We need a white humanoid household robot: head, two arms with gripping hands, two legs. Our crews visit homes and showrooms to test and demonstrate vacuum cleaners and similar appliances, and we want the robot to hold the handle and show the strokes while a crew member stands beside it. Two people carry it in, and it works from that spot for the session. Keep it under 35 kg and no taller than 1.65 m standing straight. We'd build five a year for ourselves.

It should take 0.5 kg in each hand, grip round handles of 35 to 50 mm, and reach at least 550 mm from shoulder to fingertips. It has to lean over its work with both arms out and watch its own hands. The arms, held straight, mustn't be thicker than 75 mm anywhere, because they go between furniture. It works indoors on level floors. Our vans carry chargers for seven-cell, 25.2 V lithium packs, so stay on that voltage; reckon on 120 W average and about 1.5 hours a charge. Fit the same 22 mm panel stop button as on our other gear. When somebody hits it, the robot must hold its pose and not slump onto the customer's carpet.

I'd like to stay under 45,000 euros each for parts and labour, with no big bill before the first one stands. Our workshop has CNC mills and lathes, a saw, a press brake, welding and an electronics bench. We also have regular suppliers for castings, sheet work, mouldings, printed parts, gears, springs, circuit boards, rubber, plating and paint. Use whichever suits.

**Design reasoning**

## What the work asks of the body

The robot stands in one place, leans, turns and strokes. The hard case is the waist fully forward over an upright pelvis, with both arms out and 0.5 kg in each hand. Summing the weights above the waist gives about 61 N m there, an estimate still to be tested. An arm held level asks about 11 N m at the shoulder, also an estimate.

The feet limit the ankles. The toe is 156 mm ahead of the ankle, so two feet sharing 28 kg, load included, need at most 28 × 9.81 / 2 × 0.156 = 21 N m each. With about 20 kg above the knees and the thighs level, each knee needs 20 × 9.81 / 2 × 0.245 = 24 N m.

Five robots a year and a cost aim without a big first bill rule out tooling, and favour one drive used many times.

## Where to spend drives

| Choice | Taken | Alternative | Why it loses |
|---|---|---|---|
| Legs | three pitch hinges each | six axes each, able to walk | six more large drives on top of ten; 2.8 kg more in bought parts alone, for a robot that is carried to its place |
| Elbow | bevel gears in the hinge, motor in the forearm | the large drive across the joint | it is 78 mm long, over the 75 mm limit |
| Waist pitch | common drive and two springs | a larger drive | 61 N m is over twice the common drive's rating; one joint would need its own design |
| Wrist pitch | set by hand and clamped | a third forearm motor | only 10 mm is free between elbow motor and wrist servo |
| Skin | printed nylon | moulded shells | moulds for five sets a year |

That gives 22 driven axes: six in the legs, two in the waist, two in the neck, five in each arm and one for each pair of jaws.

Heights add up to 140 + 200 + 245 + 92 + 570 + 236 = 1,483 mm. The arm reaches 255 + 210 + 63 + 113 = 641 mm.

## One large drive, ten times

Ankles, knees, hips, waist and shoulder pitch share a drive 74 mm across. A 0.27 N m frameless motor turns a 160:1 strain wave set; at 65% efficiency that is 28 N m lasting, with 64 N m at peak. It covers the ankle's 21 and the knee's 24 while both legs share evenly. One leg alone would ask 48 of its knee, so how deep the robot may squat with its arms to one side has to be worked out.

A crossed roller bearing, 30 × 55 × 10, carries the output. In the legs and the waist pitch, a small ball bearing on the drive's cap carries the opposite plate, so each joint is held on both sides.

The brake holds 0.32 × 160 = 51 N m at the joint. That is less than the waist's 61, so the springs are needed for holding the pose as well as for cool running.

## The waist springs

Two extension springs of 35 N/mm run from the pelvis plate to posts 30 mm above the waist axis. At full lean they are stretched by 20.5 mm and act on a lever of 24 mm: 2 × 35 × 20.5 × 0.024 = 34 N m. The drive is left with 27 N m against its 28, too close on an estimate: the 61 has to be worked out from weighed parts, and stiffer springs fitted if it grows.

## Legs and frame

Each link is a pair of 5 mm aluminium plates, 78 mm apart, with the drives between them. At its weakest section, where a clip's hole lies beside a window, the thigh's drive plate bends at 64,000 × 29 / 54,400 = 34 MPa under peak torque. The hole's edge can triple that to 102, against a proof stress of 240; at the lasting 28 N m it sees 45, against a fatigue strength near 95. So 6061-T6 is enough.

In the trunk, a 70 × 25 box tube is bolted to the back of the waist yaw drive and carries a bar for the shoulder drives. Four load cells in each foot tell the controller where the weight lies.

## Slim arms

The hinges at elbow, shoulder roll and neck pitch are forks with a 30 mm slot. Their hollow tongues hold a 12-tooth pinion that walks round a 24-tooth wheel. The elbow gives 6 × 2 × 0.9 = 10.8 N m, and the shoulder roll, with an 8 N m motor, 14.4 against the 11 needed.

Arm twist, wrist roll and neck yaw use bought hollow strain wave servos, so the cable passes through their middle. The upper arm is 64 mm thick and the forearm's tube 48.

The wrist clamp presses two friction washers with 6 kN: 2 × 6,000 × 0.25 × 0.0063 = 19 N m, against less than 1 N m from hand and load.

## Hands

One lead screw moves both jaws. Its 250 N gives 125 × 8.5 / 56 = 19 N at each pad before friction, and perhaps 13 after it. Rubber pads at a friction of 0.5 then hold 2 × 0.5 × 13 = 13 N, against the load's 5. The screw locks itself.

## Materials and processes

| Pieces | Material | Process | What it asks of the shape |
|---|---|---|---|
| Link plates, pelvis plate, soles | aluminium 6061-T6 | laser, then holes on the mill or in a jig | flat, open outlines |
| Blocks, ankle and waist posts, saddle, motor housings, palms, jaws | 6061-T6 | milling | rounded inner corners |
| Drive caps, brake and bearing housings, forks, knuckles, arm tubes | 6061-T6 | turning, then milling or drilling | seats about one axis |
| Output hubs | 7075-T6 | turning | length faced to suit each bearing |
| Rotor shafts, spring and jaw posts | stainless 303 | turning | plain steps |
| Spine | 6061-T6 box tube | sawing and drilling | straight |
| Shells, covers, tray | PA12 | powder printing; visible ones painted | walls of 2.5 to 3 mm; trunk split to fit the chamber |
| Waist springs | spring steel | coiling | small hook loops |
| Jaw nuts | phosphor bronze | milling | open slot |
| Soles' and jaws' pads; friction washers | NBR; phenolic laminate | laser | flat |

Motors, reducers, bearings, brakes, servos, load cells, computer and camera are bought. A gear maker cuts the bevel pairs.

## Power, stop and cables

The pack is 25.2 V and 7 Ah, behind a chest panel held by magnets. The stop button sits low on the left rear corner. It opens two relays in series, and all twenty joint brakes fall in. Two hold-to-run buttons can then lift the brakes by hand, while someone holds the robot.

A chain of bus cables runs from drive to drive down each limb: 5 mm thick to the legs, 4 in the trunk and 3 in the arms. It lies in a loop at each fork, and clips, grommets, split sleeves or ties hold it beside the moving joints. The camera sits in the mouth slit and looks 25° down at the hands.

## Building and servicing it

1. Build and run the large drives on the bench.
2. Build feet, shins and thighs, sliding the idler plates over their bearings; then the leg covers.
3. Join waist and legs to the pelvis plate, hook in the springs and fit the pelvis cover.
4. Add spine, shoulder drives, neck, tray and boards.
5. Fit the back shell, then the arms while the chest is open, so that their cables can be coupled.
6. Close the chest, fit the head and set the wrists.

The battery comes out from the front after the panel, one clamp and its plug.

## Check against the brief

- **Five a year:** met; no piece needs a mould or die.
- **Mass under 35 kg:** estimated at 27 kg without the floor plate; to be weighed with it. Two people then lift up to 17.5 kg each, but the model has no carrying grips yet; they must be added.
- **Height up to 1.65 m:** met, 1,483 mm.
- **Reach of 550 mm:** met, 641 mm.
- **0.5 kg a hand:** covered by the sums above at shoulder and grip; the loads on elbow and arm twist have to be worked out; to be tested with the arms out.
- **Handles of 35 to 50 mm:** the pads shut on 30 and open past 55; grip to be tested.
- **Arms up to 75 mm:** met only with the jaws shut or round a handle: 64 mm at the thickest from shoulder to wrist and 73 at the hands round a 50 mm handle, since they go between furniture with the handle in them. Jaws 11 mm broader each would make that 73 + 2 × 11 = 95 mm. Fully open the jaws span 122 mm, over the limit, so they must take the handle and let it go clear of the furniture; the buyer has yet to agree.
- **Leaning with arms out:** missed at the waist's full 30°, where each hip, which has no spring, would hold about 61 / 2 = 31 N m against its lasting 28. The controller therefore keeps the trunk within 20° of upright while both arms are held out level; to be tested there. Whether 20° is enough must be asked of the buyer; more takes springs at the hips.
- **Watching its hands:** camera view to be tested.
- **Indoors, level floor:** missed for balance; to be tested for dust in the large drives' open cable windows. It can tip when pushed, so the controller keeps the weight 55 mm inside the soles' edges. That resists only 28 × 9.81 × 0.055 = 15 N m, or 10 N at the head, so both feet must lock by their treads, below the load cells, onto a broad floor plate. Its size and its locks have to be worked out, within the 8 kg left under 35, and push-tested together with the ankles, whose brakes slip at 2 × 51 = 102 N m.
- **25.2 V, 120 W, about 1.5 h:** voltage met; 25.2 × 7 / 120 = 1.47 h with a new pack and no reserve; to be tested. An aged pack falls short, so a larger one must be found room.
- **22 mm stop button:** size met, in a 22.4 mm hole; whether the other gear's button has the three contacts needed must be asked.
- **Holding its pose:** 51 N m of brake against 27 at the waist; to be tested on every joint.
- **45,000 euros:** not costed yet; parts and labour must be added up before release. The shared drive, the three-hinge legs, the springs and the printed skin serve it.

It has some weak spots. It cannot walk. Wrist pitch needs a key. A nozzle that drags with more than about 13 N can pull a handle through one hand. So showing the strokes stays open until the nozzles' drag is measured; above 13 N the jaws need a stronger actuator. The gap between trunk and pelvis closes from 33 mm to about 3 at full lean and can pinch a finger, so the crew member must stay beside it. That can't stay: safety for fingers is missed until the shells there are cut back so far that 25 mm remain open at every lean and turn, the least that ISO 13854 allows for them. How to do it has to be worked out, and may cost some turn at full lean: a trunk edge 22 mm higher would run into the yaw drive, and the neck would still come within about 2 mm of the pelvis's opening. A stretch sleeve over the gap must keep out whole hands, for which the same standard asks 100 mm.

## Unsteady feet and a biting waist

The model that follows still stands on its bare soles, and its waist gap still closes on fingers. Both must change before its release, and carrying grips and room for a larger battery must be added.

design.py (build123d, millimetres) builds the pieces and their assembly, and ends with product, the parts list, where each made piece names the folder of its shop programs. Its other words: bodies: what moves as one, the first standing still; joins: how the copies of a body hold; joints: a tree, each at 0 in the pose drawn; stops: copies that meet at the end of a range; loops: pins that close a linkage; couples: gears, screws, belts and cables; springs: their two ends; cables: drawn only; order: each copy with the way it comes from, and how far; show: about six seconds of the product at work; yearly: how many are made in a year; spec: the ratings, loads, sizes and flows of such a product; drives: what moves each axis; tools: tool points with their payload; tolerances: datums, sizes and fits that matter, by piece. Part 1 of 5:

FILE: design.py
"""White household humanoid: 22 driven axes, two hand-set wrists and two pincers."""

import functools
import math
from bisect import bisect
from collections import defaultdict, namedtuple
from itertools import accumulate

from build123d import *


# ---------------------------------------------------------------- skeleton
ANKLE_HEIGHT = 140
SHIN = 200
THIGH = 245
HIP_SPACING = 190
LEFT_FOOT_BACK = 54
WAIST_X, WAIST_Z = 12, 92  # waist pitch axis from the hip axis
YAW_X = -8  # waist yaw axis from the plane of the shoulders
SHOULDER_Y, SHOULDER_Z = 181, 459  # shoulder pins; heights in the trunk count from the waist pitch axis
NECK_Z = 570
UPPER_ARM = 255
FOREARM = 210

RIGHT_ANKLE, RIGHT_KNEE, RIGHT_HIP = 25, 63, 53
WAIST_PITCH, WAIST_YAW = 8.5, -10
NECK_YAW, NECK_PITCH = -8, 9
ARM_POSE = {"right": (38.5, -3.5, 54.5, 39.5, 100, 30), "left": (13, 8.5, 35, 82, -81, -6)}
JAW_OPEN = 13

# Ranges
RANGE = {
    "ankle": (-20, 45), "knee": (0, 100), "hip": (-30, 80), "waist pitch": (-10, 30), "waist yaw": (-40, 40),
    "neck yaw": (-80, 80), "neck pitch": (-30, 30), "shoulder pitch": (-45, 150), "shoulder roll": (-4, 90),
    "arm twist": (-90, 90), "elbow": (0, 110), "wrist roll": (-90, 90), "wrist pitch": (-75, 75), "jaw": (0, 30),
}
WRIST_NEUTRAL = 45  # middle of the wrist's roll
# The controller keeps the weight 55 or more inside the soles' edge, by their load cells, and the trunk within 20 degrees of upright while it reaches out

# ---------------------------------------------------------------- fits
SLIP = 0.03  # off a pilot or a pin that is pushed in by hand
LOOSE = 0.12  # off a wide seat that its screws or a shaft then centre
PRESS = 0.03  # on a shaft that is pressed in
SNUG = 0.01  # on a ball bearing's seats
BOND = 0.04  # off a seat that is glued
EDGE = 0.4  # lead-in and edge break on turned pieces
PRINT_GAP = 0.4  # round what passes through a printed cover
PITCH = {2: 0.4, 2.5: 0.45, 3: 0.5, 4: 0.7, 5: 0.8, 6: 1.0, 8: 1.25}
CLEARANCE = {2: 2.4, 2.5: 2.9, 3: 3.4, 4: 4.5, 5: 5.5, 6: 6.6, 8: 8.4}
CAP_HEAD = {2: 3.8, 2.5: 4.5, 3: 5.5, 4: 7, 5: 8.5, 6: 10, 8: 13}  # ISO 4762
SUNK_HEAD = 2.24  # ISO 10642, in diameters
TAPPING_PILOT, TAPPING_CLEAR, TAPPING_HEAD = 2.3, 3.4, 6.5  # for tapping screws of 2.9

# ---------------------------------------------------------------- cables and what holds them
LEG_BUS, TRUNK_BUS, ARM_BUS = 5, 4, 3  # in FEP: a screened CAN pair and the brakes' release core, with eight, four or two cores of 0.5 mm2
USB_D, EYES_D = 2.5, 2
SLEEVE_BORE, SLEEVE_D, SLEEVE_LONG = ARM_BUS, 8, 5  # split rubber, which grips a cable where it crosses an edge
CLIP_T, CLIP_WIDE, CLIP_REACH = 0.8, 8, 8  # P-clips: band, width, and from the cable to the screw
SOCKET_D, SOCKET_DEEP, PLUG_LONG, PLUG_ELBOW = 6, 5, 14, (8, 4)  # keyed round plugs with five poles; an angled one's body: to its cable, and high
BUS_COUPLING, HEAD_COUPLING = (SOCKET_D, 28), (4, 24)  # plug and socket in line

# ---------------------------------------------------------------- skin: rows of (height, back, front, half width, fullness)
WALL = 2.5
HEAD = [
    (28, -4, 31, 18, 2), (31, -24, 49, 38, 2), (37, -41, 65, 56, 2), (48, -58, 80, 73, 2), (65, -75, 95, 90, 2), (85, -85, 105, 101.5, 2),
    (94, -88, 108, 104, 2), (97, -90, 114, 104.6, 2), (100, -98, 121, 105.1, 2), (106, -118, 123, 106, 2), (116, -131, 124, 106.8, 2),
    (143, -125, 120, 104, 2), (173, -108, 107, 94, 2), (199, -86, 86, 77, 2), (219, -59, 61, 56, 2), (231, -31, 34, 32, 2),
    (235, -12, 16, 14, 2), (236, -2, 7, 4, 2),
]
# The overhang at the back and the upper lip fade out toward the cheeks: by height, how far each stands off them
HEAD_STEPS = {97: (1, 5), 100: (8, 11), 106: (26, 11), 116: (36, 10), 143: (21, 4), 173: (6, 0)}
STEP_FADE = ((46, 82), (24, 62))  # between these angles from the back, and from the front
TRUNK = [
    (90, -80, 31, 110, 4.3), (93, -87, 38, 117, 4.3), (101, -90, 42, 120, 4.3), (180, -90, 64, 125, 4.3), (280, -89, 83, 131, 4.3),
    (370, -88, 88, 136, 4.3), (420, -87, 82, 140, 4.1), (455, -83, 72, 143, 3.9), (490, -66, 60, 137, 3.3), (513, -53, 48, 105, 2.7),
    (528, -45, 40, 66, 2.2), (537, -34, 34, 37, 2),
]
PELVIS = [
    (75, -88, 109, 138, 3.9), (105, -85, 106, 135, 3.9), (129, -82, 103, 132, 3.9), (137, -80, 101, 130, 3.9),
    (143, -76, 97, 126, 3.9), (147, -70, 91, 120, 3.9), (148.5, -63, 84, 113, 3.9), (149, -55, 76, 105, 3.9),
]

CHAMBER_LEAN = 44.3  # the seamless trunk is too large for the printer: its two halves lie across the chamber's corners

# Head, from the neck pin
HEAD_SEAM = -68
EYE_D, EYE_THICK, EYE_CROWN = 27, 9, 2
EYE_AT, EYE_SPLAY, EYE_RISE = (108, 43, 146), 24, 13
MOUTH_Z, MOUTH_WIDE, MOUTH_HIGH = 95, 132, 4.5
HEAD_LUGS = [(80, 130, 0), (-80, 130, 180), (0, 199, 90)]  # y, z and outward angle of the rear shell's screws
HEAD_SOCKET_D, NAPE_Z, NAPE_SEAT = 60, 50.5, -32
BACKING_X, BACKING_SCREWS = 80, [(y, 114) for y in (-28, 28)]
CAMERA_D, CAMERA_LONG, CAMERA_NOSE, CAMERA_X, CAMERA_DIP = 8, 26, 8, 107.5, 25  # its tip lies in the slit, and it looks down at the hands

# Chest panel: an upper ellipse cut off at a step, over a smaller lower one
PANEL_Z, PANEL_STEP = 374, 337
PANEL_UPPER, PANEL_LOWER = (106, 96), (92, 68)
MAGNET_X, MAGNET_D, MAGNET_THICK = 60, 8, 3
MAGNETS = [(95, PANEL_Z, 0), (-95, PANEL_Z, 180), (0, 317, 270)]  # y, z and outward angle
COLUMNS = [(s * y, z) for y, z in ((92, 130), (108, 290), (55, 506)) for s in (-1, 1)]  # screws between the trunk's halves
SPIGOTS, SPIGOT_D, COLUMN_CLEAR = COLUMNS[-2:], 7, 4.2  # only the pair at the neck sets the halves to each other
BACK_SCREWS = [(y, z) for y in (-18, 18) for z in (215, 400)]
CONTROL_X, CONTROL_Y, CONTROL_WALL = -90, 72, 3  # flat pads on the back
SWITCH_Z, JACK_Z, RELEASE_Z = 250, 210, {"legs": 290, "upper body": 322}
STOP_AT, STOP_FACING = (-80, 105, 156), 150  # low on the left rear corner: no arm covers it, and a blow on it acts across both feet
STOP_D, SWITCH_CUT, JACK_D, RELEASE_D = 22, (19, 12.7), 8, 12  # IEC 60947-5-1 panel hole, rocker cut-out, M8 socket, M12 buttons

# Pelvis and waist
DOME_R, DOME_NECK_D, DOME_TOP, DOME_HALF = 75, 62, 93, 51
DOME_SCREW_Y = 31
PELVIS_SCREWS = [(x, y) for x in (-66, 90) for y in (-30, 30)]
PELVIS_PLATE_Z, PELVIS_PLATE_T = 76, 8
SADDLE_HALF, SADDLE_SCREW, SADDLE_WIDE, WAIST_CUT = 58, 50, 28, (82, 94)
BRIDGE_Z, BRIDGE_T, BRIDGE_HALF, BRIDGE_SCREW = 39, 10, 24, 14
POST_D, POST_BORE, POST_TOP = 46, 24, 110
# Two extension springs of 35 N/mm hold the trunk back: 23 N m as it stands, 34 at full lean; their small loops then bear 700 MPa
SPRING_WIRE, SPRING_D, SPRING_COILS, SPRING_FREE, SPRING_LOOP = 5, 32, 9.25, 87, 17.5  # the quarter turn crosses the hooks
SPRING_LEVER, SPRING_ANCHOR_X, SPRING_RISE = 30, -67, 24
SPRING_POST_D, HOOK_D, HOOK_HEAD_D, HOOK_ROOM = 16, 8, 11.5, 6.5  # a hook's eye of 12.5 goes over the head, and its throat of 8.8 over the neck
GROMMET_AT, GROMMET_D, GROMMET_LANE = (-45, 32), 22, 3  # the hole passes a bus plug; a split grommet then grips the cables

# Legs: each link lies along z from its lower joint; lobes are (x, z, radius)
PLATE_T, PLATE_R, PLATE_CORNER = 5, 27, 9  # metal plates under the covers
COVER_T = 3
SHIN_LOBES, SHIN_INSIDE = ((-2, -2, 52), (-2, SHIN, 40)), 45
SHIN_PANEL, SHIN_EARS, SHIN_SCREWS = (41, 219), (-8, 219), [(5, 52), (-1, 144)]
THIGH_LOBES, THIGH_INSIDE = ((5, 0, 44), (2, THIGH, 62)), 50
THIGH_PANEL, THIGH_EARS, THIGH_SCREWS = (32, 202), (-4, 238), [(15, 60), (19, 172)]
SHIN_SPACERS, THIGH_SPACERS, SPACER_D = [90], [88, 148], 16
LINK_CLIP = (18, 118)  # screw of a cable clip, on the shin's idler plate and the thigh's drive plate
BLOCK_T, BLOCK_HALF, BLOCK_SCREW = 13, 31, 15  # under the feet of the drives
HIP_BLOCK = (64, 30, 6)

# Foot, from the point under the ankle
FOOT_LONG, FOOT_WIDE, FOOT_HIGH, FOOT_X = 222, 126, 56, 45
FOOT_CORNER, FOOT_EDGE, FOOT_TAPER = 18, 11, 3
PAD_T = 3
TREAD_T, LOAD_CELL, SOLE_T, COVER_LIFT = 2.5, (18, 12), 5, 1.5  # the tread touches nothing but its four load cells
ANKLE_POST = (72, 36, 14)
ANKLE_POST_BORE = 18
SOLE_POST_SCREWS = [(x, y) for x in (-7, 7) for y in (-11, 11)]
SOLE_COVER_SCREWS = [(FOOT_X + x, y) for x in (-62, 62) for y in (-46, 46)]
SOLE_CELLS, CELL_TAPPED = [(FOOT_X + x, y) for x in (-92, 92) for y in (-42, 42)], (4.5, 5.5)
SOLE_SLEEVES, AMPLIFIER, AMPLIFIER_X, AMPLIFIER_SCREW = (-47, 137), (26, 44, 10), 85, 18

# Trunk frame
SPINE_WIDE, SPINE_DEEP, SPINE_WALL, SPINE_Z = 70, 25, 4, (118, 466)
SPINE_BLOCK = (SPINE_WIDE - 2 * SPINE_WALL - 1, 36, SPINE_DEEP - 2 * SPINE_WALL - 1)
BAR_T, BAR_HALF, BAR_Z = 8, 98, (425, 492)
BAR_SCREWS = [(y, z) for y in (-22, 22) for z in (434, 456)]
SHELF_T, SHELF_HALF, SHELF_SCREWS = 6, 37, (-24, 0, 24)
TRAY_T, TRAY_HALF, TRAY_Z, TRAY_BOSS = 3, 84, (194, 418), 8
TRAY_SCREWS = [(y, z) for y in (-22, 22) for z in (232, 312)]
BATTERY, BATTERY_Z, CLAMP_SCREW, CLAMP_T = (42, 135, 72), 372, 42, 2
POWER_BOARD, POWER_BOARD_Z, POWER_HOLES, MAIN_FUSE_AT = (166, 70), 231, (157, 61), (21.6, 18.5)
POWER_PLUGS = {
    "right arm": (-66, 28), "neck": (-41, 28), "battery": (22, 28), "left arm": (66, 28), "right leg": (-63, -28), "waist": (36, -28), "left leg": (63, -28),
    "computer": (-78, 9), "eyes": (-78, -13), "stop": (78, -16), "charge": (78, -2), "switch": (78, 7), "release": (78, 18.5),
}
SIGNAL_PLUGS = {"right arm": 12, "neck": 12, "left arm": -12, "right leg": 14.5, "waist": -12, "left leg": -14.5}  # how far beside each limb's supply plug
LEG_CLIP_X, LEG_CLIP_Z, TRAY_ARM = 5, 176, 10  # two arms of the tray hold the legs' cables
COUPLING_Y, COUPLING_Z, TAIL_CLIP_Z = 80, 404, 368  # two ears hold the arms' couplings and cables
COMPUTER, COMPUTER_Z, COMPUTER_HOLES = (85, 56), 296, (58, 49)
BOARD_T = 1.6
CELLS, CELL_VOLTS = 7, (3.6, 4.2)  # in series; rated and full

# ---------------------------------------------------------------- large drive: along z from the idler plate to the output face, its foot toward -y
DRIVE_LONG, DRIVE_D, BARREL_D = 78, 74, 63
DRIVE_FOOT, DRIVE_FOOT_HALF, DRIVE_FOOT_SCREW, DOWEL_D = 40, 30, 24, 5
RATIO, POLE_PAIRS = 160, 10
CAP_FLOOR, CAP_JOINT, CAP_TOP, CAP_ROOM_D = 2.5, 6, 7.5, 40
DRIVE_BOARD_D, DRIVE_BOARD_T, DRIVE_BOARD_PCD, DRIVE_BOARD_ANGLES = 49, 1.2, 44, (0, 180)
SHAFT_Z, SHAFT_BORE, BRAKE_SEAT, ROTOR_SEAT, WAVE_SEAT, SHAFT_FLAT = (10.7, 53.7), 6.8, 10, 14, 11, 0.5
BRAKE_Z, BRAKE_HUB_TOP, BRAKE_D, BRAKE_PCD, BRAKE_ANGLES = (12.5, 22.5), 22, 40, 33, (45, 225)
MOTOR_Z, STATOR_Z, STATOR_D, ROTOR_D = (25, 49), (29.5, 39.5), 50, 29
ROTOR_BEARING, ROTOR_BEARING_Z = (12, 18, 4), (25, 42)  # 6701 with clearance C3, since the front one is pressed on both rings
WAVE_WASHER, FLOAT = (15, 17.7, 0.6), 0.02  # as fitted behind the rear bearing, whose outer ring floats; it is 1.2 high when free, and presses with 35 N
SPLINE_Z, SPLINE_D, FLEX_D, FLEX_BOSS, FLEX_PCD, FLEX_PILOT = (47.5, 54.5), 70, 51, 3.5, 22, 14  # flat strain wave set, size 20
OUTPUT_BEARING, OUTPUT_Z = (30, 55, 10), (61.5, 71.5)  # crossed roller
CLAMP_GAP = 0.25  # its outer seat is so much shorter than the bearing, which may be 0.12 under: the bearing ring clamps the outer ring
HUB_NIP = 0.03  # the hub is faced so much shorter than its measured inner ring: the flexspline lies on the hub, and clamps that ring with its rim
RING_TOP, LIP_D = 76, 48
HUB_D, HUB_PCD, HUB_PILOT, PILOT_LONG = 46, 38, 16, 3
TIE_PCD, REAR_PCD, REAR_ANGLES, SIX, NINE = 62, 56, (30, 150, 270), range(0, 360, 60), range(0, 360, 40)
BUS_ANGLES, BUS_REACH, BUS_TAB, BUS_WINDOW = (225, 315), 29.5, 23, 24  # two tabs of the board hold its bus sockets out to windows in the barrel
PHASE_PLUG, BRAKE_PLUG = (21.8, 90), (19.5, 137)  # radius and angle of the sockets' mouths, on top of the board
LEAD_SLOT, LEAD_SLOT_AT, LEAD_RELIEF = (18, 4), (21, 315), (29.5, 14, 3)  # the stator's plug passes the slot, and its leads bend in the relief
ROD_D, ROD_LONG, ROD_MAGNET, MAGNET_RING = 6, 55, (6, 2.5), (24, 1.5)
IDLER = (15, 24, 5)  # 6802: pressed on the cap's journal; its outer ring floats in the plate, since the crossed roller locates the joint
FLANK_CLIP = (19, 31)  # screw of a cable clip on either flank of the motor housing: from the round toward the foot, and along z

# ---------------------------------------------------------------- fork hinges: the pin along y, the fork toward -z, the knuckle toward +z
ARM_D, BOSS_D, FOREARM_D, COLLAR_D, TUBE_WALL = 64, 60, 48, 53, 2.5
SLOT, TONGUE, SLOT_MOUTH = 30, 28, 0.8
HINGE_BOLT, HINGE_BOLT_LONG, HINGE_BOLT_SUNK = 8, 50, 9  # at 20 N m it clamps the wheel's axle between the cheeks with 12 kN
AXLE_D, AXLE_COLLAR, AXLE_DOWEL, AXLE_DOWEL_R = 20, (24, 1.5), (3, 20, 6), 7.2  # two dowels key it: diameter, length, length in the axle
Fork = namedtuple("Fork", "d seam floor end slot corner")  # from the pin: back to the seam and to the slot's floor, on to the end
SHOULDER_BOSS = Fork(BOSS_D, 57, 38.5, 14, SLOT, 0)
ELBOW_FORK = Fork(ARM_D, 40, 36, 25, SLOT, 9)
NECK_POST = Fork(BOSS_D, 39.5, 28, 14, SLOT, 9)
WRIST_FORK = Fork(COLLAR_D + 1, 30, 19, 16, 26, 0)
SHOULDER_TOP, SHOULDER_STEP, SHOULDER_SEAM = 22, 35, 40
ELBOW_TOP, ELBOW_STEP, ELBOW_SEAM, ELBOW_RELIEF = 25, 44, 60, 19.5
NECK_TOP, NECK_STEP, NECK_END = 22, 31, 55
# Inside the tongues
MODULE, PINION_TEETH, WHEEL_TEETH, PRESSURE_ANGLE, GEAR_FACE, BACKLASH = 1.5, 12, 24, 25, 6.5, 0.08
GEAR_ROOM_D, GEAR_ROOM_Y, WHEEL_BACK, PINION_ROOM_D = 38, 11.4, 11.25, 21.4
KNUCKLE_CAP_D, KNUCKLE_CAP_T = 40, 3.2
LEDGE_GAP, LEDGE_GAP_ANGLE = (6, 4), 16  # the cap's ledge is opened over the pinion's room: width and depth of the cut, and its angle to each side
LEDGE_GAP_R = (KNUCKLE_CAP_D - LEDGE_GAP[0]) / 2 - 0.1  # the cutter keeps just off the bored seat
BUSH_D, BUSH_LONG, BUSH_FLANGE = 22, 3.5, (25, 1)
NEEDLE_BEARING, NEEDLE_Z, PINION_BEARING = (16, 24, 20), 21, (12, 24, 6)  # NK 16/20 takes the tooth force, a 6901 behind it the thrust
MOTOR_SEAT, MOTOR_SEAT_D = NEEDLE_Z + NEEDLE_BEARING[2] + PINION_BEARING[2], 42.5
FLANGE_T, FLANGE_PCD, FLANGE_ANGLES = 2.5, 37, (30, 150, 210)
CABLE_R, CABLE_ANGLE, CABLE_NOTCH = 17.1, -25, (-2, -5.5, 6, 11.5)  # the notch: from x, at y, up to z, width
CABLE_HOLE, NECK_CABLE_HOLE, PLUG_WINDOW_Z = 6.5, 8, 20  # a straight plug passes the hole, and leaves it sideways through a window
SHIELD_HUB_D, SHIELD_WALL = 28, 1.5
Gearmotor = namedtuple("Gearmotor", "piece long watts rated peak")  # gearhead 42 long, flat motor 16 or 24, brake 10, encoder and driver 8
HINGE_MOTOR, SHOULDER_MOTOR = Gearmotor("Gearmotor 32", 76, 20, 6, 8), Gearmotor("Shoulder gearmotor", 84, 30, 8, 10)
MOTOR_D, MOTOR_PILOT, MOTOR_PCD, MOTOR_ANGLES, MOTOR_TAPPED = 32, 16, 26, (0, 90, 180, 270), 5
MOTOR_SHAFT_D, MOTOR_SHAFT, KEY, KEY_LONG = 8, 22, 2, 14  # DIN 6885 key
MOTOR_TIE, MOTOR_TIE_Z = (1, 2.5), 68  # a cable tie round each gearmotor: thickness and width
ARM_SPIGOT_END, ARM_SPIGOT_BORE, ARM_SCREW_Z, ARM_SCREW_ANGLES, ARM_CLOCK = 66, 48, 57, (135, 180, 225), 90  # the tube stands turned one way on each arm
FOREARM_SPIGOT_D, FOREARM_START, FOREARM_PIN, FOREARM_PIN_Z = 46, 50, (3, 5), 55  # bonded in the collar, and clocked by a dowel

# Swivels: a hollow strain wave servo in a plug carries each fork on its crossed roller bearing
Servo = namedtuple("Servo", "piece d long nose face flange bore case_screw case_pcd screw pcd socket_r")  # along z from its output face
ARM_SERVO = Servo("Swivel servo 52", 52, 62, 36, 7, 30, 8, 2.5, 43, 3, 22, 18)
WRIST_SERVO = Servo("Swivel servo 40", 40, 50, 27, 10.5, 23, 7, 2, 33, 2.5, 16, 16)
SERVO_FLANGE_T, SERVO_TAPPED, SERVO_PILOT, SERVO_ANGLES, SEAM_GAP = 8, 6, 1.5, range(30, 390, 60), 0.5
SERVO_NOTCH = (9, 11)  # width and depth of the two notches in its rear cover, in which the plugs stand
PlugSeat = namedtuple("PlugSeat", "servo tube d front out end screws")  # from the seam toward the servo: the plug's front, the output face, the plug's end
ARM_SEAT, WRIST_SEAT = PlugSeat(ARM_SERVO, ARM_D, 59.4, SEAM_GAP, 6.5, 28, 7.5), PlugSeat(WRIST_SERVO, FOREARM_D, 43.4, -4, -6, 20, 0.5)
PLUG_ANGLES, PLUG_PLAY, SERVO_SCREWS = (120, 180, 240), 0.06, {ARM_SERVO: (12, 7), WRIST_SERVO: (8, 4)}  # screws into the case: length and grip
Stop = namedtuple("Stop", "kind pin long pin_r groove groove_r middle")  # a pin in the fork runs in an arc groove of the plug
TWIST_STOP, WRIST_STOP = Stop("arm twist", 3, 10, 26.7, 4, 26.7, -90), Stop("wrist roll", 2, 8, 20.4, 4, 21, 0)
NECK_STOP, STOP_OUT, STOP_ANGLE = TWIST_STOP._replace(kind="neck yaw"), 3, 90
FOREARM_CLOCK = 90  # how far the forearm's tube and plug stand turned
NECK_FLANGE_D, NECK_FLANGE_T, NECK_PCD, NECK_ANGLES = 72, 7, 64, (45, 135, 225, 315)

# ---------------------------------------------------------------- hand: along z from the wrist pin, the jaws in the y-z plane
PALM_T, PALM_PLATE_T, PALM_HALF, PALM_TONGUE = 20, 2.5, 30.5, 24
PALM_Z, PALM_PLATE_Z = (-10, 32, 78), 10  # tongue's end, shoulders, front
JAW_T, JAW_Y, JAW_Z = 8, 14, 63
# From the pivot, as the jaw stands open: y outward, z forward
JAW_OUTLINE = [(7, -4), (16, 5), (23, 26), (26, 76), (13, 113), (11, 109), (20, 70), (15, 37), (-1, 15), (-6, 4.5)]
GRIP_FACE, GRIP_PAD = JAW_OUTLINE[6:8], (30, 5.5, 4)  # a vee: length, height at the ends and in the middle; it shuts on 30
RIM_WASHER = (3.2, 9, 0.8)  # DIN 9021
# Inside the palm
JAW_HUB_R, JAW_POST_D, JAW_LEVER, JAW_TAIL, JAW_PIN = 7.5, 6, 8.5, (10.5, 9), (3, 18)
ACTUATOR, ACTUATOR_Z, SCREW_D = (18.5, 20, 38), 6.5, 4
NUT, NUT_Z = (19.6, 17), (-14, -8, 3.5)  # from its pins: its back, the floor of its slot, its front
WRIST_BOLT, WASHER_D, WASHER_T, PRESSURE_D, PRESSURE_LONG = 6, 20, 1, 16, 5
DISC_SPRING = (6.4, 14, 1.65)  # DIN 6796 as fitted; it is 2 high when free, and presses with 6 kN
WRIST_MAGNET, WRIST_SENSOR, WRIST_SENSOR_X = (7, 12, 1.8), (4, 8), -7  # a ring in the fork's cheek, read by a probe in the palm's tongue

# Worked out from the above
SPINE_FRONT = YAW_X - DRIVE_FOOT
SPINE_BACK = SPINE_FRONT - SPINE_DEEP
SHOULDER_DRIVE_Y = SHOULDER_Y - SHOULDER_BOSS.seam - DRIVE_LONG / 2
TRAY_FACE = SPINE_FRONT + TRAY_T
SOLE_Z = PAD_T + TREAD_T + LOAD_CELL[1]
RATED_VOLTS, FULL_VOLTS = (round(CELLS * volts, 1) for volts in CELL_VOLTS)


# ================================================================ shared features
UP, DOWN, FORE, AFT, LEFT, RIGHT = (0, 0, 1), (0, 0, -1), (1, 0, 0), (-1, 0, 0), (0, 1, 0), (0, -1, 0)
ON_FLOOR = (Align.CENTER, Align.CENTER, Align.MIN)

# kind: "drill", "flat" (flat bottom), "spot" (a 90 degree cone), "ream" or "tap"; sink: diameter of a 90 degree countersink
Drilling = namedtuple("Drilling", "kind at along d depth through sink", defaults=(False, 0))
Turning = namedtuple("Turning", "outer inner", defaults=((),))


def polar(r, angle):
    return r * math.cos(math.radians(angle)), r * math.sin(math.radians(angle))


def ring_of(pcd, angles, z):
    return [(*polar(pcd / 2, a), z) for a in angles]


def grid_of(size, centre=(0, 0)):
    return [(centre[0] + u * size[0] / 2, centre[1] + v * size[1] / 2) for u in (-1, 1) for v in (-1, 1)]


def drillings(kind, points, along, d, depth, **more):
    return [Drilling(kind, p, along, d, depth, **more) for p in points]


def passages(points, along, screw, depth, sunk=False):
    """Clearance holes for that screw, countersunk if asked."""
    return drillings("drill", points, along, CLEARANCE[screw], depth, through=True, sink=round(SUNK_HEAD * screw + 0.04, 1) if sunk else 0)


def reamed(at, along, d, depth, through=False):
    """A reamed hole with a lead-in."""
    return Drilling("ream", at, along, d, depth, through, round(d + 2 * EDGE, 1))


def core_of(hole):
    """Diameter and depth of the drill that goes ahead of a tap or a reamer."""
    if hole.kind == "tap":
        return round(hole.d - PITCH[hole.d], 2), hole.depth + 2.5 * PITCH[hole.d]
    if hole.kind == "ream":
        return round(hole.d - 0.2, 1), hole.depth + 1
    return hole.d, hole.depth


def drill(holes):
    """Cuts the holes out of the piece being built, with the drill's point in the blind ones."""
    cutters = []
    for hole in holes:
        r, (core, deep) = hole.d / 2, core_of(hole)
        mouth = [(hole.sink / 2, 0), (r, hole.sink / 2 - r)] if hole.sink else [(r, 0)]
        if hole.kind == "spot":
            foot = [(0, r)]
        elif hole.through or hole.kind == "flat":
            foot = [(r, hole.depth + hole.through), (0, hole.depth + hole.through)]
        else:
            foot = [*([(r, hole.depth), (core / 2, hole.depth)] if core < hole.d else []), (core / 2, deep), (0, deep + 0.3 * core)]
        cutters.append(facing(hole.at, hole.along) * Solid.revolve(half_section([(0, -0.5), (mouth[0][0], -0.5), *mouth, *foot]), 360, Axis.Z))
    add(cutters, mode=Mode.SUBTRACT)


def facing(at, along):
    return Plane(origin=at, z_dir=along).location


def half_section(points):
    """A face through (radius, z) points, to revolve about Z."""
    return Face(Wire.make_polygon([(r, 0, z) for r, z in points]))


def stepped(start, *steps, inside=False, edge=EDGE):
    """The (radius, z) line of a row of (diameter, end) steps, with its sharp edges broken."""
    line, out = [], -1 if inside else 1
    for k, (d, end) in enumerate(steps):
        for z, way, next_to in ((start, 1, k - 1), (end, -1, k + 1)):
            rise = out * (d - steps[next_to][0]) / 2 if 0 <= next_to < len(steps) else 9
            broken = round(min(edge, rise / 2, (end - start) / 3), 2) if d and rise >= 0.3 else 0
            line += [(d / 2 - out * broken, z), (d / 2, z + way * broken)][::way] if broken else [(d / 2, z)]
        start = end
    return line


def section_of(turning):
    outer, inner = turning.outer, turning.inner or [(0, turning.outer[0][1]), (0, turning.outer[-1][1])]
    on_axis = [k for k, (r, z) in enumerate(inner) if not r]
    kept = [p for k, p in enumerate(inner) if p[0] or len(inner) == 2 or 0 < k < len(inner) - 1 or len(on_axis) == len(inner)]
    first = [(0, outer[0][1])] if kept[0] != inner[0] else []
    last = [(0, outer[-1][1])] if kept[-1] != inner[-1] else []
    return half_section([*first, *outer, *last, *kept[::-1]])


def sleeve(bore, d, start, end, edge=0.3):
    return section_of(Turning(stepped(start, (d, end), edge=edge), stepped(start, (bore, end), inside=True, edge=edge) if bore else ()))


def hull_of(a, b):
    """The outline round two circles (x, y, radius), and the ends of its tangent on the right of the way from a to b."""
    way = math.degrees(math.atan2(b[1] - a[1], b[0] - a[0]))
    open_by = math.degrees(math.acos((a[2] - b[2]) / math.dist(a[:2], b[:2])))
    on = lambda c, angle: Vector(c[0], c[1]) + Vector(polar(c[2], way + angle))
    edges = [
        Edge.make_line(on(a, -open_by), on(b, -open_by)), Edge.make_three_point_arc(on(b, -open_by), on(b, 0), on(b, open_by)),
        Edge.make_line(on(b, open_by), on(a, open_by)), Edge.make_three_point_arc(on(a, open_by), on(a, 180), on(a, -open_by)),
    ]
    return Face(Wire(edges)), on(a, -open_by), on(b, -open_by)


def side_view(y):
    """The plane at y in which a sketch's x and y are the piece's x and z; it extrudes toward -y."""
    return Plane.XZ.offset(-y)


def front_view(x):
    """The plane at x in which a sketch's x and y are the piece's y and z; it extrudes toward +x."""
    return Plane.YZ.offset(x)


# ================================================================ lofted skins
def smooth(rows, count):
    """Rows at even steps, on curves that pass through the given ones and never overshoot them."""
    steps = [math.hypot(b[0] - a[0], max(abs(v - u) for u, v in zip(a[1:4], b[1:4]))) for a, b in zip(rows, rows[1:])]
    rates = [[(v - u) / h for u, v in zip(a, b)] for a, b, h in zip(rows, rows[1:], steps)]
    slopes = [rates[0], *([2 * p * q / (p + q) if p * q > 0 else 0 for p, q in zip(a, b)] for a, b in zip(rates, rates[1:])), rates[-1]]
    run, out = [0, *accumulate(steps)], []
    for i in range(count):
        s = i * run[-1] / (count - 1)
        k = min(bisect(run, s), len(steps)) - 1
        t, h = (s - run[k]) / steps[k], steps[k]
        out.append([(1 + 2 * t) * (1 - t) ** 2 * a + t * (1 - t) ** 2 * h * p + t * t * (3 - 2 * t) * b + t * t * (t - 1) * h * q
                    for a, b, p, q in zip(rows[k], rows[k + 1], slopes[k], slopes[k + 1])])
    return out


def hollowed(rows, wall, open_below):
    """The rows of the room that lies one wall inside."""
    fine, out = smooth(rows, 1500), []
    low, high = rows[0][0] + (0 if open_below else wall), rows[-1][0] - wall
    for z, _, _, _, *shape in smooth(rows, 90):
        z = low + (z - rows[0][0]) * (high - low) / (rows[-1][0] - rows[0][0])
        near = [(r, math.sqrt(wall**2 - (r[0] - z) ** 2)) for r in fine if abs(r[0] - z) < wall]
        out.append((z, max(r[1] + e for r, e in near), min(r[2] - e for r, e in near), min(r[3] - e for r, e in near), *shape))
    return [(low - 1, *out[0][1:]), *out[1:]] if open_below else out


def faded(angle, start, end):
    t = min(max((angle - start) / (end - start), 0), 1)
    return 1 - t * t * (3 - 2 * t)


def outline(z, back, front, half, n, overhang=0, lip=0):
    """A closed section at z: n = 2 is an ellipse, and higher is squarer."""
    full, middle = lambda v: math.copysign(abs(v) ** (2 / n), v), (back + overhang + front - lip) / 2
    reach = lambda a: front - lip - middle + overhang * faded(a, *STEP_FADE[0]) + lip * faded(180 - a, *STEP_FADE[1])
    fine = [Vector(middle - reach(180 - abs(180 - a)) * full(x), -half * full(y), z) for a in (k / 2 for k in range(721)) for x, y in [polar(1, a)]]
    run = [0, *accumulate((b - a).length for a, b in zip(fine, fine[1:]))]
    spots = [(bisect(run, s := run[-1] * k / 28) - 1, s) for k in range(28)]
    points = [fine[i] + (fine[i + 1] - fine[i]) * ((s - run[i]) / (run[i + 1] - run[i])) for i, s in spots]
    return Wire([Edge.make_spline(points, periodic=True, parameters=list(range(29)))])


@functools.cache
def skin(name, wall=0):
    """The outer body of the head, the trunk or the pelvis; with a wall, the room inside it."""
    rows, count = {"head": ([row + HEAD_STEPS.get(row[0], (0, 0)) for row in HEAD], 56), "trunk": (TRUNK, 48), "pelvis": (PELVIS, 22)}[name]
    return Solid.make_loft([outline(*row) for row in smooth(hollowed(rows, wall, name == "pelvis") if wall else rows, count)])


# ================================================================ head
def eye_place(side):
    x, y, z = EYE_AT
    return Pos(x, side * y, z) * Rot(0, 0, side * EYE_SPLAY) * Rot(0, 90 - EYE_RISE, 0)


@functools.cache
def whole_head():
    """Both head shells as one, with the lugs that join them."""
    with BuildPart() as lugs:
        with BuildSketch(front_view(HEAD_SEAM - 40)):
            for y, z, angle in HEAD_LUGS:
                with Locations(Location((y, z), angle) * Pos(10, 0)):
                    SlotOverall(31, 11)
        extrude(amount=54)
        with BuildSketch(front_view(BACKING_X + 3)):
            with Locations(BACKING_SCREWS):
                Circle(4)
        extrude(amount=45)
    with BuildPart() as head:
        add(skin("head"))
        add(skin("head", WALL).cut(lugs.part), mode=Mode.SUBTRACT)
    return head.part


def make_face_shell():
    with BuildPart() as socket:
        with Locations((0, 0, HEAD[0][0])):
            Cylinder(HEAD_SOCKET_D / 2, NECK_END + 3 - HEAD[0][0], align=ON_FLOOR)
        with BuildSketch(front_view(-COLLAR_D / 2 + 2)):
            with Locations((0, NAPE_Z)):
                Circle(6.5)
        extrude(amount=-42)
        for side in (-1, 1):
            with Locations(eye_place(side) * Pos(0, 0, -EYE_THICK - 3)):
                Cylinder(EYE_D / 2 + 3, EYE_THICK + 8, align=ON_FLOOR)
        add(skin("head", WALL / 2), mode=Mode.INTERSECT)
    with BuildPart() as shell:
        add(whole_head())
        split(bisect_by=front_view(HEAD_SEAM), keep=Keep.TOP)
        add(socket.part)
        # Socket for the neck knuckle, with a ledge that rests on its collar
        Cylinder((COLLAR_D + PRINT_GAP) / 2, NECK_END, align=ON_FLOOR, mode=Mode.SUBTRACT)
        Cylinder(MOTOR_SEAT_D / 2 + 2, NECK_END + 5, align=ON_FLOOR, mode=Mode.SUBTRACT)
        for side in (-1, 1):
            with Locations(eye_place(side) * Pos(0, 0, -EYE_THICK)):
                Cylinder(EYE_D / 2, EYE_THICK + 8, align=ON_FLOOR, mode=Mode.SUBTRACT)
                Cylinder(6, 10, mode=Mode.SUBTRACT)
        with BuildSketch(front_view(BACKING_X - 15)):
            with Locations((0, MOUTH_Z)):
                Ellipse(MOUTH_WIDE / 2, MOUTH_HIGH / 2)
        extrude(amount=60, mode=Mode.SUBTRACT)
        drill([
            *passages([(NAPE_SEAT, 0, NAPE_Z)], FORE, 4, 8), Drilling("flat", (HEAD_SEAM, 0, NAPE_Z), FORE, 8, NAPE_SEAT - HEAD_SEAM),
            *drillings("flat", [(HEAD_SEAM, y, z) for y, z, _ in HEAD_LUGS], FORE, TAPPING_PILOT, 11),
            *drillings("flat", [(BACKING_X + 3, y, z) for y, z in BACKING_SCREWS], FORE, TAPPING_PILOT, 11),
        ])
    return shell.part


def make_rear_head_shell():
    with BuildPart() as shell:
        add(whole_head())
        split(bisect_by=front_view(HEAD_SEAM), keep=Keep.BOTTOM)
        seats = [(HEAD_SEAM - 3, y, z) for y, z, _ in HEAD_LUGS]
        drill([*drillings("drill", seats, FORE, TAPPING_CLEAR, 3, through=True), *drillings("flat", [(x - 40, y, z) for x, y, z in seats], FORE, TAPPING_HEAD, 40)])
    return shell.part


AT_CAMERA = Pos(CAMERA_X, 0, MOUTH_Z) * Rot(0, CAMERA_DIP - 90, 0)  # its tip, with z toward its rear


def make_mouth_backing():
    """A black pad behind the mouth slit, which holds the camera."""
    with BuildPart() as backing:
        with BuildSketch(Plane.XY.offset(MOUTH_Z - 6)):
            with Locations((9, 0)):
                Ellipse(92, 97)
            split(bisect_by=front_view(BACKING_X - 12), keep=Keep.TOP)
            Rectangle(2 * BACKING_X, 80, mode=Mode.SUBTRACT)
        extrude(amount=14)
        with BuildSketch(front_view(BACKING_X)):
            with Locations((0, MOUTH_Z + 12)):
                RectangleRounded(70, 26, 4)
        extrude(amount=3)
        with Locations(AT_CAMERA * Pos(0, 0, CAMERA_NOSE)):
            Cylinder(CAMERA_D / 2 + 2.5, CAMERA_LONG - CAMERA_NOSE, align=ON_FLOOR)
        with Locations(AT_CAMERA):
            Cylinder(CAMERA_D / 2 + 0.1, 2 * CAMERA_LONG, align=ON_FLOOR, mode=Mode.SUBTRACT)
        drill(drillings("drill", [(BACKING_X, y, z) for y, z in BACKING_SCREWS], FORE, TAPPING_CLEAR, 3, through=True))
    return backing.part


LENS_D, LED_D, LED_DEEP = EYE_D - 0.3, 5.1, 6
LED_BASE = LED_DEEP - EYE_THICK - 8.7
LENS_R = ((LENS_D / 2) ** 2 + EYE_CROWN**2) / (2 * EYE_CROWN)


def make_eye_lens():
    with BuildPart() as lens:
        with BuildSketch(Plane.XZ):
            with BuildLine():
                Polyline((0, 0), (0, LED_DEEP - EYE_THICK), (LED_D / 2, LED_DEEP - EYE_THICK), (LED_D / 2, -EYE_THICK), (LENS_D / 2, -EYE_THICK), (LENS_D / 2, -EYE_CROWN))
                RadiusArc((0, 0), (LENS_D / 2, -EYE_CROWN), LENS_R)
            make_face()
        revolve(axis=Axis.Z)
    return lens.part


# ================================================================ trunk shells
def panel_outline(grow):
    with BuildSketch() as sketch:
        with Locations((0, PANEL_Z)):
            Ellipse(PANEL_UPPER[0] + grow, PANEL_UPPER[1] + grow)
        split(bisect_by=side_view(PANEL_STEP - grow), keep=Keep.BOTTOM)
        with Locations((0, PANEL_Z)):
            Ellipse(PANEL_LOWER[0] + grow, PANEL_LOWER[1] + grow)
    return sketch.sketch


IN_CHAMBER = Rot(0, -CHAMBER_LEAN, 0)


def leaning(shell):
    with BuildPart() as laid_over:
        add(IN_CHAMBER * shell)
    return laid_over.part


@functools.cache
def whole_trunk():
    """Both trunk shells as one, with their columns and bosses and the openings that they share."""
    with BuildPart() as inside:
        with BuildSketch(Plane.YZ):
            with Locations(COLUMNS):
                Circle(5.5)
        extrude(amount=100, both=True)
        with BuildSketch(front_view(SPINE_BACK)):
            with Locations(BACK_SCREWS):
                Circle(7)
        extrude(amount=-25)
        with BuildSketch(front_view(MAGNET_X - 6)):
            for y, z, angle in MAGNETS:
                with Locations(Location((y, z), angle) * Pos(7, 0)):
                    SlotOverall(28, 14)
        extrude(amount=45)
    with BuildPart() as trunk:
        add(skin("trunk"))
        add(skin("trunk", WALL).cut(inside.part), mode=Mode.SUBTRACT)
        drill([
            Drilling("flat", (0, 0, TRUNK[-1][0] + 1), DOWN, BOSS_D + 2, 14), Drilling("flat", (YAW_X, 0, TRUNK[0][0] - 1), UP, DOME_NECK_D + 4, 8),
            *(Drilling("flat", (0, side * SHOULDER_Y, SHOULDER_Z), (0, -side, 0), BOSS_D + 2, SHOULDER_BOSS.seam) for side in (-1, 1)),
        ])
    return trunk.part


def make_chest_shell():
    with BuildPart() as shell:
        add(whole_trunk())
        split(bisect_by=Plane.YZ, keep=Keep.TOP)
        extrude(front_view(MAGNET_X) * panel_outline(PRINT_GAP), amount=40, dir=FORE, mode=Mode.SUBTRACT)
        drill([
            *drillings("flat", [(0, y, z) for y, z in SPIGOTS], FORE, SPIGOT_D + 0.7, 2.5), *drillings("flat", [(0, y, z) for y, z in COLUMNS], FORE, TAPPING_PILOT, 13),
            *drillings("flat", [(MAGNET_X, y, z) for y, z, _ in MAGNETS], AFT, MAGNET_D + 0.2, MAGNET_THICK),
        ])
    return leaning(shell.part)


AT_STOP = facing(STOP_AT, (*polar(1, STOP_FACING), 0))


def make_back_shell():
    with BuildPart() as shell:
        add(whole_trunk())
        split(bisect_by=Plane.YZ, keep=Keep.BOTTOM)
        with BuildSketch(Plane.YZ):
            with Locations(SPIGOTS):
                Circle(SPIGOT_D / 2)
        extrude(amount=2)
        # Flat pads for the stop button, the main switch, the charge socket and the brakes' release buttons
        with Locations(AT_STOP * Pos(0, 0, -12)):
            Cylinder(22, 12, align=ON_FLOOR)
        pads, outward = ((SWITCH_Z, 34, 27), (JACK_Z, 26, 19), *((z, 28, 21) for z in RELEASE_Z.values())), Plane(AT_STOP).z_dir
        with BuildSketch(front_view(CONTROL_X)):
            for z, d, _ in pads:
                with Locations((CONTROL_Y, z)):
                    Circle(d / 2)
        extrude(amount=9)
        with BuildSketch(front_view(CONTROL_X)):
            with Locations((CONTROL_Y, SWITCH_Z)):
                Rectangle(*SWITCH_CUT)
        extrude(amount=CONTROL_WALL + 1, mode=Mode.SUBTRACT)
        drill([
            *(Drilling("flat", (CONTROL_X + 12, CONTROL_Y, z), AFT, d, 12 - CONTROL_WALL) for z, _, d in pads),
            Drilling("drill", (CONTROL_X, CONTROL_Y, JACK_Z), FORE, JACK_D + PRINT_GAP, CONTROL_WALL, True),
            *drillings("drill", [(CONTROL_X, CONTROL_Y, z) for z in RELEASE_Z.values()], FORE, RELEASE_D + PRINT_GAP, CONTROL_WALL, through=True),
            Drilling("flat", Vector(STOP_AT) - outward * 15, outward, 34, 15 - CONTROL_WALL), Drilling("drill", STOP_AT, -outward, STOP_D + PRINT_GAP, CONTROL_WALL, True),
            *drillings("drill", [(-3, y, z) for y, z in COLUMNS], FORE, COLUMN_CLEAR, 5, through=True),
            *drillings("flat", [(-103, y, z) for y, z in COLUMNS], FORE, TAPPING_HEAD + 0.5, 100),
            *passages([(SPINE_BACK - 4, y, z) for y, z in BACK_SCREWS], FORE, 4, 4),
            *drillings("flat", [(SPINE_BACK - 24, y, z) for y, z in BACK_SCREWS], FORE, 8.5, 20),
        ])
    return leaning(shell.part)


def make_chest_panel():
    """Held by three magnets; its top has no seat, so a push there tips its lower edge out."""
    with BuildPart() as posts:
        with BuildSketch(front_view(MAGNET_X)):
            with Locations([(y, z) for y, z, _ in MAGNETS]):
                Circle(6)
        extrude(amount=40)
    with BuildPart() as panel:
        extrude(front_view(MAGNET_X - 10) * panel_outline(0), amount=50, dir=FORE)
        add(skin("trunk"), mode=Mode.INTERSECT)
        add(skin("trunk", WALL).cut(posts.part), mode=Mode.SUBTRACT)
        drill(drillings("flat", [(MAGNET_X, y, z) for y, z, _ in MAGNETS], FORE, MAGNET_D + 0.2, MAGNET_THICK))
    return panel.part


# ================================================================ pelvis, leg and foot covers
def make_pelvis_cover():
    """One piece; it lifts off over the yaw drive once the spine's two screws are out."""
    seat = PELVIS_PLATE_Z + PELVIS_PLATE_T
    with BuildPart() as bosses:
        with BuildSketch(Plane.XY.offset(seat)):
            with Locations(PELVIS_SCREWS):
                Circle(4.5)
        extrude(amount=PELVIS[-1][0] - seat)
    with BuildPart() as cover:
        add(skin("pelvis"))
        add(skin("pelvis", WALL).cut(bosses.part), mode=Mode.SUBTRACT)
        with Locations((WAIST_X, 0, WAIST_Z)):
            Sphere(DOME_R + 1, arc_size1=30, align=None, mode=Mode.SUBTRACT)
        # The opening is longer than the neck is thick, so that the waist can lean
        with BuildSketch(Plane.XY.offset(PELVIS[-1][0])):
            with Locations((WAIST_X + 11, 0)):
                SlotCenterToCenter(44, DOME_NECK_D + 14)
        extrude(amount=-3 * WALL, mode=Mode.SUBTRACT)
        drill(drillings("flat", [(x, y, seat) for x, y in PELVIS_SCREWS], UP, TAPPING_PILOT, 11))
    return cover.part


def make_waist_dome():
    """The white neck between pelvis and trunk; its skirt keeps the pelvis shut as the waist leans."""
    seat = BRIDGE_Z + BRIDGE_T
    with BuildPart() as dome:
        with BuildSketch(Plane.XZ) as half:
            Circle(DOME_R)
            Rectangle(DOME_NECK_D, DOME_TOP, align=(Align.CENTER, Align.MIN))
            fillet(half.vertices().filter_by_position(Axis.Y, DOME_R / 2, DOME_R), 8)
            Circle(DOME_R - WALL, mode=Mode.SUBTRACT)
            Rectangle(DOME_NECK_D - 2 * WALL, DOME_TOP, align=(Align.CENTER, Align.MIN), mode=Mode.SUBTRACT)
            Rectangle(DOME_R, DOME_TOP, align=Align.MIN, mode=Mode.INTERSECT)
        revolve(axis=Axis.Z)
        with Locations(Rot(0, -7, 0) * Pos(0, 0, 32)):
            Box(3 * DOME_R, 2 * DOME_HALF, DOME_TOP, align=ON_FLOOR, mode=Mode.INTERSECT)
        with BuildSketch(Plane.XY.offset(seat)):
            with Locations((0, DOME_SCREW_Y), (0, -DOME_SCREW_Y)):
                Circle(3.5)
        extrude(amount=17)
        drill(drillings("flat", [(0, s * DOME_SCREW_Y, seat) for s in (-1, 1)], UP, TAPPING_PILOT, 10))
    return dome.part

def leg_cover(lobes, inside, panel, ears, screws):
    """Two cheeks and a front panel, which slide onto a link from the front and stand off its plates on bosses."""
    cheek, low, high = hull_of(*lobes)
    on_front = lambda z: low + (high - low) * ((z - low.Y) / (high.Y - low.Y))
    strip = lambda span: [on_front(span[0]), on_front(span[0]) + (COVER_T - 1, 0), on_front(span[1]) + (COVER_T - 1, 0), on_front(span[1])]
    outside, plate = inside + COVER_T, DRIVE_LONG / 2 + PLATE_T
    with BuildPart() as cover:
        with BuildSketch(side_view(outside)):
            add(cheek)
            Polygon(on_front(ears[0]) - (COVER_T, 0), *strip(ears)[1:3], on_front(ears[1]) - (COVER_T, 0), align=None)
        extrude(amount=COVER_T)
        with BuildSketch(side_view(inside)):
            with Locations(screws):
                Circle(6)
        extrude(amount=inside - plate)
        drill(passages([(x, outside, z) for x, z in screws], RIGHT, 4, outside - plate, sunk=True))
        mirror(about=Plane.XZ)
        with BuildSketch(Plane.XZ):
            Polygon(on_front(panel[0]) - (0.5, 0), *strip(panel)[1:3], on_front(panel[1]) - (0.5, 0), align=None)
        extrude(amount=inside, both=True)
    return cover.part


def make_shin_cover():
    return leg_cover(SHIN_LOBES, SHIN_INSIDE, SHIN_PANEL, SHIN_EARS, SHIN_SCREWS)


def make_thigh_cover():
    return leg_cover(THIGH_LOBES, THIGH_INSIDE, THIGH_PANEL, THIGH_EARS, THIGH_SCREWS)


def foot_body(wall):
    with BuildPart() as body:
        with BuildSketch(Plane.XY.offset(PAD_T)):
            with Locations((FOOT_X, 0)):
                RectangleRounded(FOOT_LONG - 2 * wall, FOOT_WIDE - 2 * wall, FOOT_CORNER - wall)
        extrude(amount=FOOT_HIGH - PAD_T - wall, taper=FOOT_TAPER)
        fillet(body.edges().group_by(Axis.Z)[-1], FOOT_EDGE - wall)
    return body.part


def make_foot_cover():
    seat = SOLE_Z + SOLE_T
    with BuildPart() as cover:
        add(foot_body(0))
        add(foot_body(WALL), mode=Mode.SUBTRACT)
        split(bisect_by=Plane.XY.offset(PAD_T + COVER_LIFT), keep=Keep.TOP)
        with BuildSketch(Plane.XY.offset(seat)):
            with Locations(SOLE_COVER_SCREWS):
                Circle(4.5)
        extrude(amount=FOOT_HIGH - seat - WALL / 2)
        with BuildSketch(Plane.XY.offset(FOOT_HIGH)):
            RectangleRounded(ANKLE_POST[0] + 2 * PRINT_GAP, ANKLE_POST[1] + 2 * PRINT_GAP, ANKLE_POST[2] + PRINT_GAP)
            with Locations((-ANKLE_POST[0] / 2 - 2, 0)):
                RectangleRounded(10, 12, 3)  # notch for the load cells' cable
        extrude(amount=-2 * WALL, mode=Mode.SUBTRACT)
        drill(drillings("flat", [(x, y, seat) for x, y in SOLE_COVER_SCREWS], UP, TAPPING_PILOT, 11))
    return cover.part


# ================================================================ large drive
def turned(turning, holes=()):
    with BuildPart() as piece:
        revolve(section_of(turning), Axis.Z)
        if holes:
            drill(holes)
    return piece.part


def foot_holes(place, depth, pinned_through=False):
    """What a drive's foot needs of the piece that carries it; place: the middle of the face, with z into that piece and x along the foot."""
    at, into = lambda x: tuple((place * Pos(x, 0, 0)).position), tuple(Plane(place).z_dir)
    through = pinned_through or depth <= 8
    return [*passages([at(-DRIVE_FOOT_SCREW), at(DRIVE_FOOT_SCREW)], into, 6, depth), reamed(at(0), into, DOWEL_D + SLIP, depth if through else 6, through)]


DRIVE_CAP = Turning(
    stepped(-IDLER[2], (IDLER[0] + SNUG, 0), (IDLER[0] + 2.5, 0.5), (BARREL_D, CAP_JOINT), (STATOR_D - SLIP, CAP_TOP)),
    stepped(-IDLER[2], (0, CAP_FLOOR), (CAP_ROOM_D, CAP_TOP), inside=True),
)
CAP_SCREW_SEAT, BOARD_TOP = 3.5, CAP_TOP + DRIVE_BOARD_T
DRIVE_CAP_HOLES = [
    *passages(ring_of(REAR_PCD, REAR_ANGLES, 0.5), UP, 2.5, CAP_JOINT - 0.5),
    *drillings("flat", ring_of(REAR_PCD, REAR_ANGLES, 0.5), UP, 5, CAP_SCREW_SEAT - 0.5),
]
DRIVE_CAP_TAPS = drillings("tap", ring_of(DRIVE_BOARD_PCD, DRIVE_BOARD_ANGLES, CAP_TOP), DOWN, 2, CAP_TOP - 0.5, through=True)


def bus_ways(reach, wide):
    """Two strips from the axis outward, where the bus sockets lie."""
    with BuildSketch() as sketch:
        with PolarLocations(reach / 2, len(BUS_ANGLES), BUS_ANGLES[0], BUS_ANGLES[1] - BUS_ANGLES[0], endpoint=True):
            Rectangle(reach, wide)
    return sketch.sketch


def make_drive_cap():
    """Closes the drive, carries its board, and is the journal for the idler bearing."""
    with BuildPart() as cap:
        revolve(section_of(DRIVE_CAP), Axis.Z)
        extrude(Pos(0, 0, CAP_FLOOR) * bus_ways(BARREL_D, BUS_WINDOW), amount=CAP_TOP, dir=UP, mode=Mode.SUBTRACT)
        drill(DRIVE_CAP_HOLES + DRIVE_CAP_TAPS)
    return cap.part


BRAKE_WALL_TOP, WASHER_SEAT, REAR_BEARING_TOP = MOTOR_Z[0] + 1.5, ROTOR_BEARING_Z[0] - WAVE_WASHER[2], ROTOR_BEARING_Z[0] + ROTOR_BEARING[2]
BRAKE_HOUSING = Turning(
    stepped(CAP_JOINT, (BARREL_D, MOTOR_Z[0]), (STATOR_D - SLIP, BRAKE_WALL_TOP), (ROTOR_BEARING[1] + 5, REAR_BEARING_TOP)),
    stepped(CAP_JOINT, (STATOR_D, BRAKE_Z[1]), (WAVE_WASHER[0] - 1, WASHER_SEAT), (ROTOR_BEARING[1] + FLOAT, REAR_BEARING_TOP), inside=True),
)
BRAKE_HOUSING_HOLES = [
    *passages(ring_of(REAR_PCD, REAR_ANGLES, CAP_JOINT), UP, 2.5, MOTOR_Z[0] - CAP_JOINT),
    *drillings("tap", ring_of(BRAKE_PCD, BRAKE_ANGLES, BRAKE_Z[1]), UP, 2.5, BRAKE_WALL_TOP - BRAKE_Z[1], through=True),
]
WINDOW_TOP = BOARD_TOP + 5


def make_brake_housing():
    with BuildPart() as housing:
        revolve(section_of(BRAKE_HOUSING), Axis.Z)
        extrude(bus_ways(BARREL_D, BUS_WINDOW), amount=WINDOW_TOP, dir=UP, mode=Mode.SUBTRACT)
        with BuildSketch():
            with PolarLocations(LEAD_RELIEF[0] / 2, 1, PHASE_PLUG[1]):
                RectangleRounded(*LEAD_RELIEF)
        extrude(amount=BRAKE_Z[1], mode=Mode.SUBTRACT)
        with BuildSketch():
            with PolarLocations(LEAD_SLOT_AT[0], 1, LEAD_SLOT_AT[1]):
                SlotOverall(*LEAD_SLOT, rotation=90)
        extrude(amount=BRAKE_WALL_TOP, mode=Mode.SUBTRACT)
        drill(BRAKE_HOUSING_HOLES)
    return housing.part


# Bores of the motor housing: diameter, from, to
FRONT_BEARING_TOP = ROTOR_BEARING_Z[1] + ROTOR_BEARING[2]
STATOR_SEAT, WINDING_ROOM = (STATOR_D, MOTOR_Z[0], STATOR_Z[1]), (STATOR_D - 2, STATOR_Z[1], ROTOR_BEARING_Z[1])
FRONT_BEARING_SEAT, SHAFT_WAY = (ROTOR_BEARING[1] - SNUG, ROTOR_BEARING_Z[1], FRONT_BEARING_TOP), (ROTOR_BEARING[1] - 2, FRONT_BEARING_TOP, SPLINE_Z[0])
SPLINE_SEAT = (SPLINE_D, SPLINE_Z[0], MOTOR_Z[1])
MOTOR_REAR_HOLES = drillings("tap", ring_of(REAR_PCD, REAR_ANGLES, MOTOR_Z[0]), UP, 2.5, 5)
MOTOR_FRONT_HOLES = drillings("tap", ring_of(TIE_PCD, SIX, SPLINE_Z[0]), DOWN, 3, 7.5)
MOTOR_FOOT_HOLES = [
    *drillings("tap", [(s * DRIVE_FOOT_SCREW, -DRIVE_FOOT, DRIVE_LONG / 2) for s in (-1, 1)], LEFT, 6, 14),
    reamed((0, -DRIVE_FOOT, DRIVE_LONG / 2), LEFT, DOWEL_D, 7),
]
FLANK_ANGLE = math.degrees(math.atan2(-DRIVE_FOOT, DRIVE_FOOT_HALF) + math.acos(DRIVE_D / 2 / math.hypot(DRIVE_FOOT, DRIVE_FOOT_HALF)))


def on_flank(window):
    """The seat of a cable clip's screw, on the flank that lies in line with that bus window: z out of it, x away from the foot."""
    s, (x, y) = 2 * window - 1, polar(1, FLANK_ANGLE)
    out, along = Vector(s * x, y), Vector(-s * y, x)
    return Plane(origin=out * DRIVE_D / 2 - along * FLANK_CLIP[0] + (0, 0, FLANK_CLIP[1]), x_dir=along, z_dir=out)


MOTOR_FLANK_HOLES = [Drilling("tap", tuple(seat.origin), tuple(-seat.z_dir), 3, 5.5) for seat in map(on_flank, (0, 1))]


def make_motor_housing():
    corner, touch = Vector(DRIVE_FOOT_HALF, -DRIVE_FOOT), Vector(polar(DRIVE_D / 2, FLANK_ANGLE))
    with BuildPart() as housing:
        with BuildSketch(Plane.XY.offset(MOTOR_Z[0])):
            with BuildLine():
                Polyline((-touch.X, touch.Y), (-corner.X, corner.Y), corner, touch)
                ThreePointArc(touch, (0, DRIVE_D / 2), (-touch.X, touch.Y))
            make_face()
        extrude(amount=MOTOR_Z[1] - MOTOR_Z[0], dir=UP)
        bores = (STATOR_SEAT, WINDING_ROOM, FRONT_BEARING_SEAT, SHAFT_WAY, SPLINE_SEAT)
        line = stepped(MOTOR_Z[0], *((d, end) for d, _, end in bores), inside=True)
        revolve(half_section([(0, MOTOR_Z[0]), *line, (0, MOTOR_Z[1])]), Axis.Z, mode=Mode.SUBTRACT)
        drill(MOTOR_REAR_HOLES + MOTOR_FRONT_HOLES + MOTOR_FOOT_HOLES + MOTOR_FLANK_HOLES)
    return housing.part


HOUSING_TOP, HUB_END = OUTPUT_Z[1] - CLAMP_GAP, OUTPUT_Z[0] + HUB_NIP
BEARING_HOUSING = Turning(
    stepped(SPLINE_Z[1] - 1.5, (DRIVE_D, HOUSING_TOP)),
    stepped(SPLINE_Z[1] - 1.5, (SPLINE_D, SPLINE_Z[1]), (FLEX_D + 3, OUTPUT_Z[0] - 1.5), (LIP_D, OUTPUT_Z[0]), (OUTPUT_BEARING[1] - SNUG, HOUSING_TOP), inside=True),
)
BEARING_HOUSING_HOLES = passages(ring_of(TIE_PCD, SIX, HOUSING_TOP), DOWN, 3, HOUSING_TOP - SPLINE_Z[1])


def make_bearing_housing():
    return turned(BEARING_HOUSING, BEARING_HOUSING_HOLES)


BEARING_RING = Turning(stepped(OUTPUT_Z[1], (DRIVE_D, RING_TOP)), stepped(OUTPUT_Z[1], (LIP_D, RING_TOP), inside=True))
BEARING_RING_HOLES = passages(ring_of(TIE_PCD, SIX, RING_TOP), DOWN, 3, RING_TOP - OUTPUT_Z[1], sunk=True)


def make_bearing_ring():
    return turned(BEARING_RING, BEARING_RING_HOLES)


HUB_FLANGE, HUB_START = OUTPUT_Z[1] + 0.5, OUTPUT_Z[0] - 2
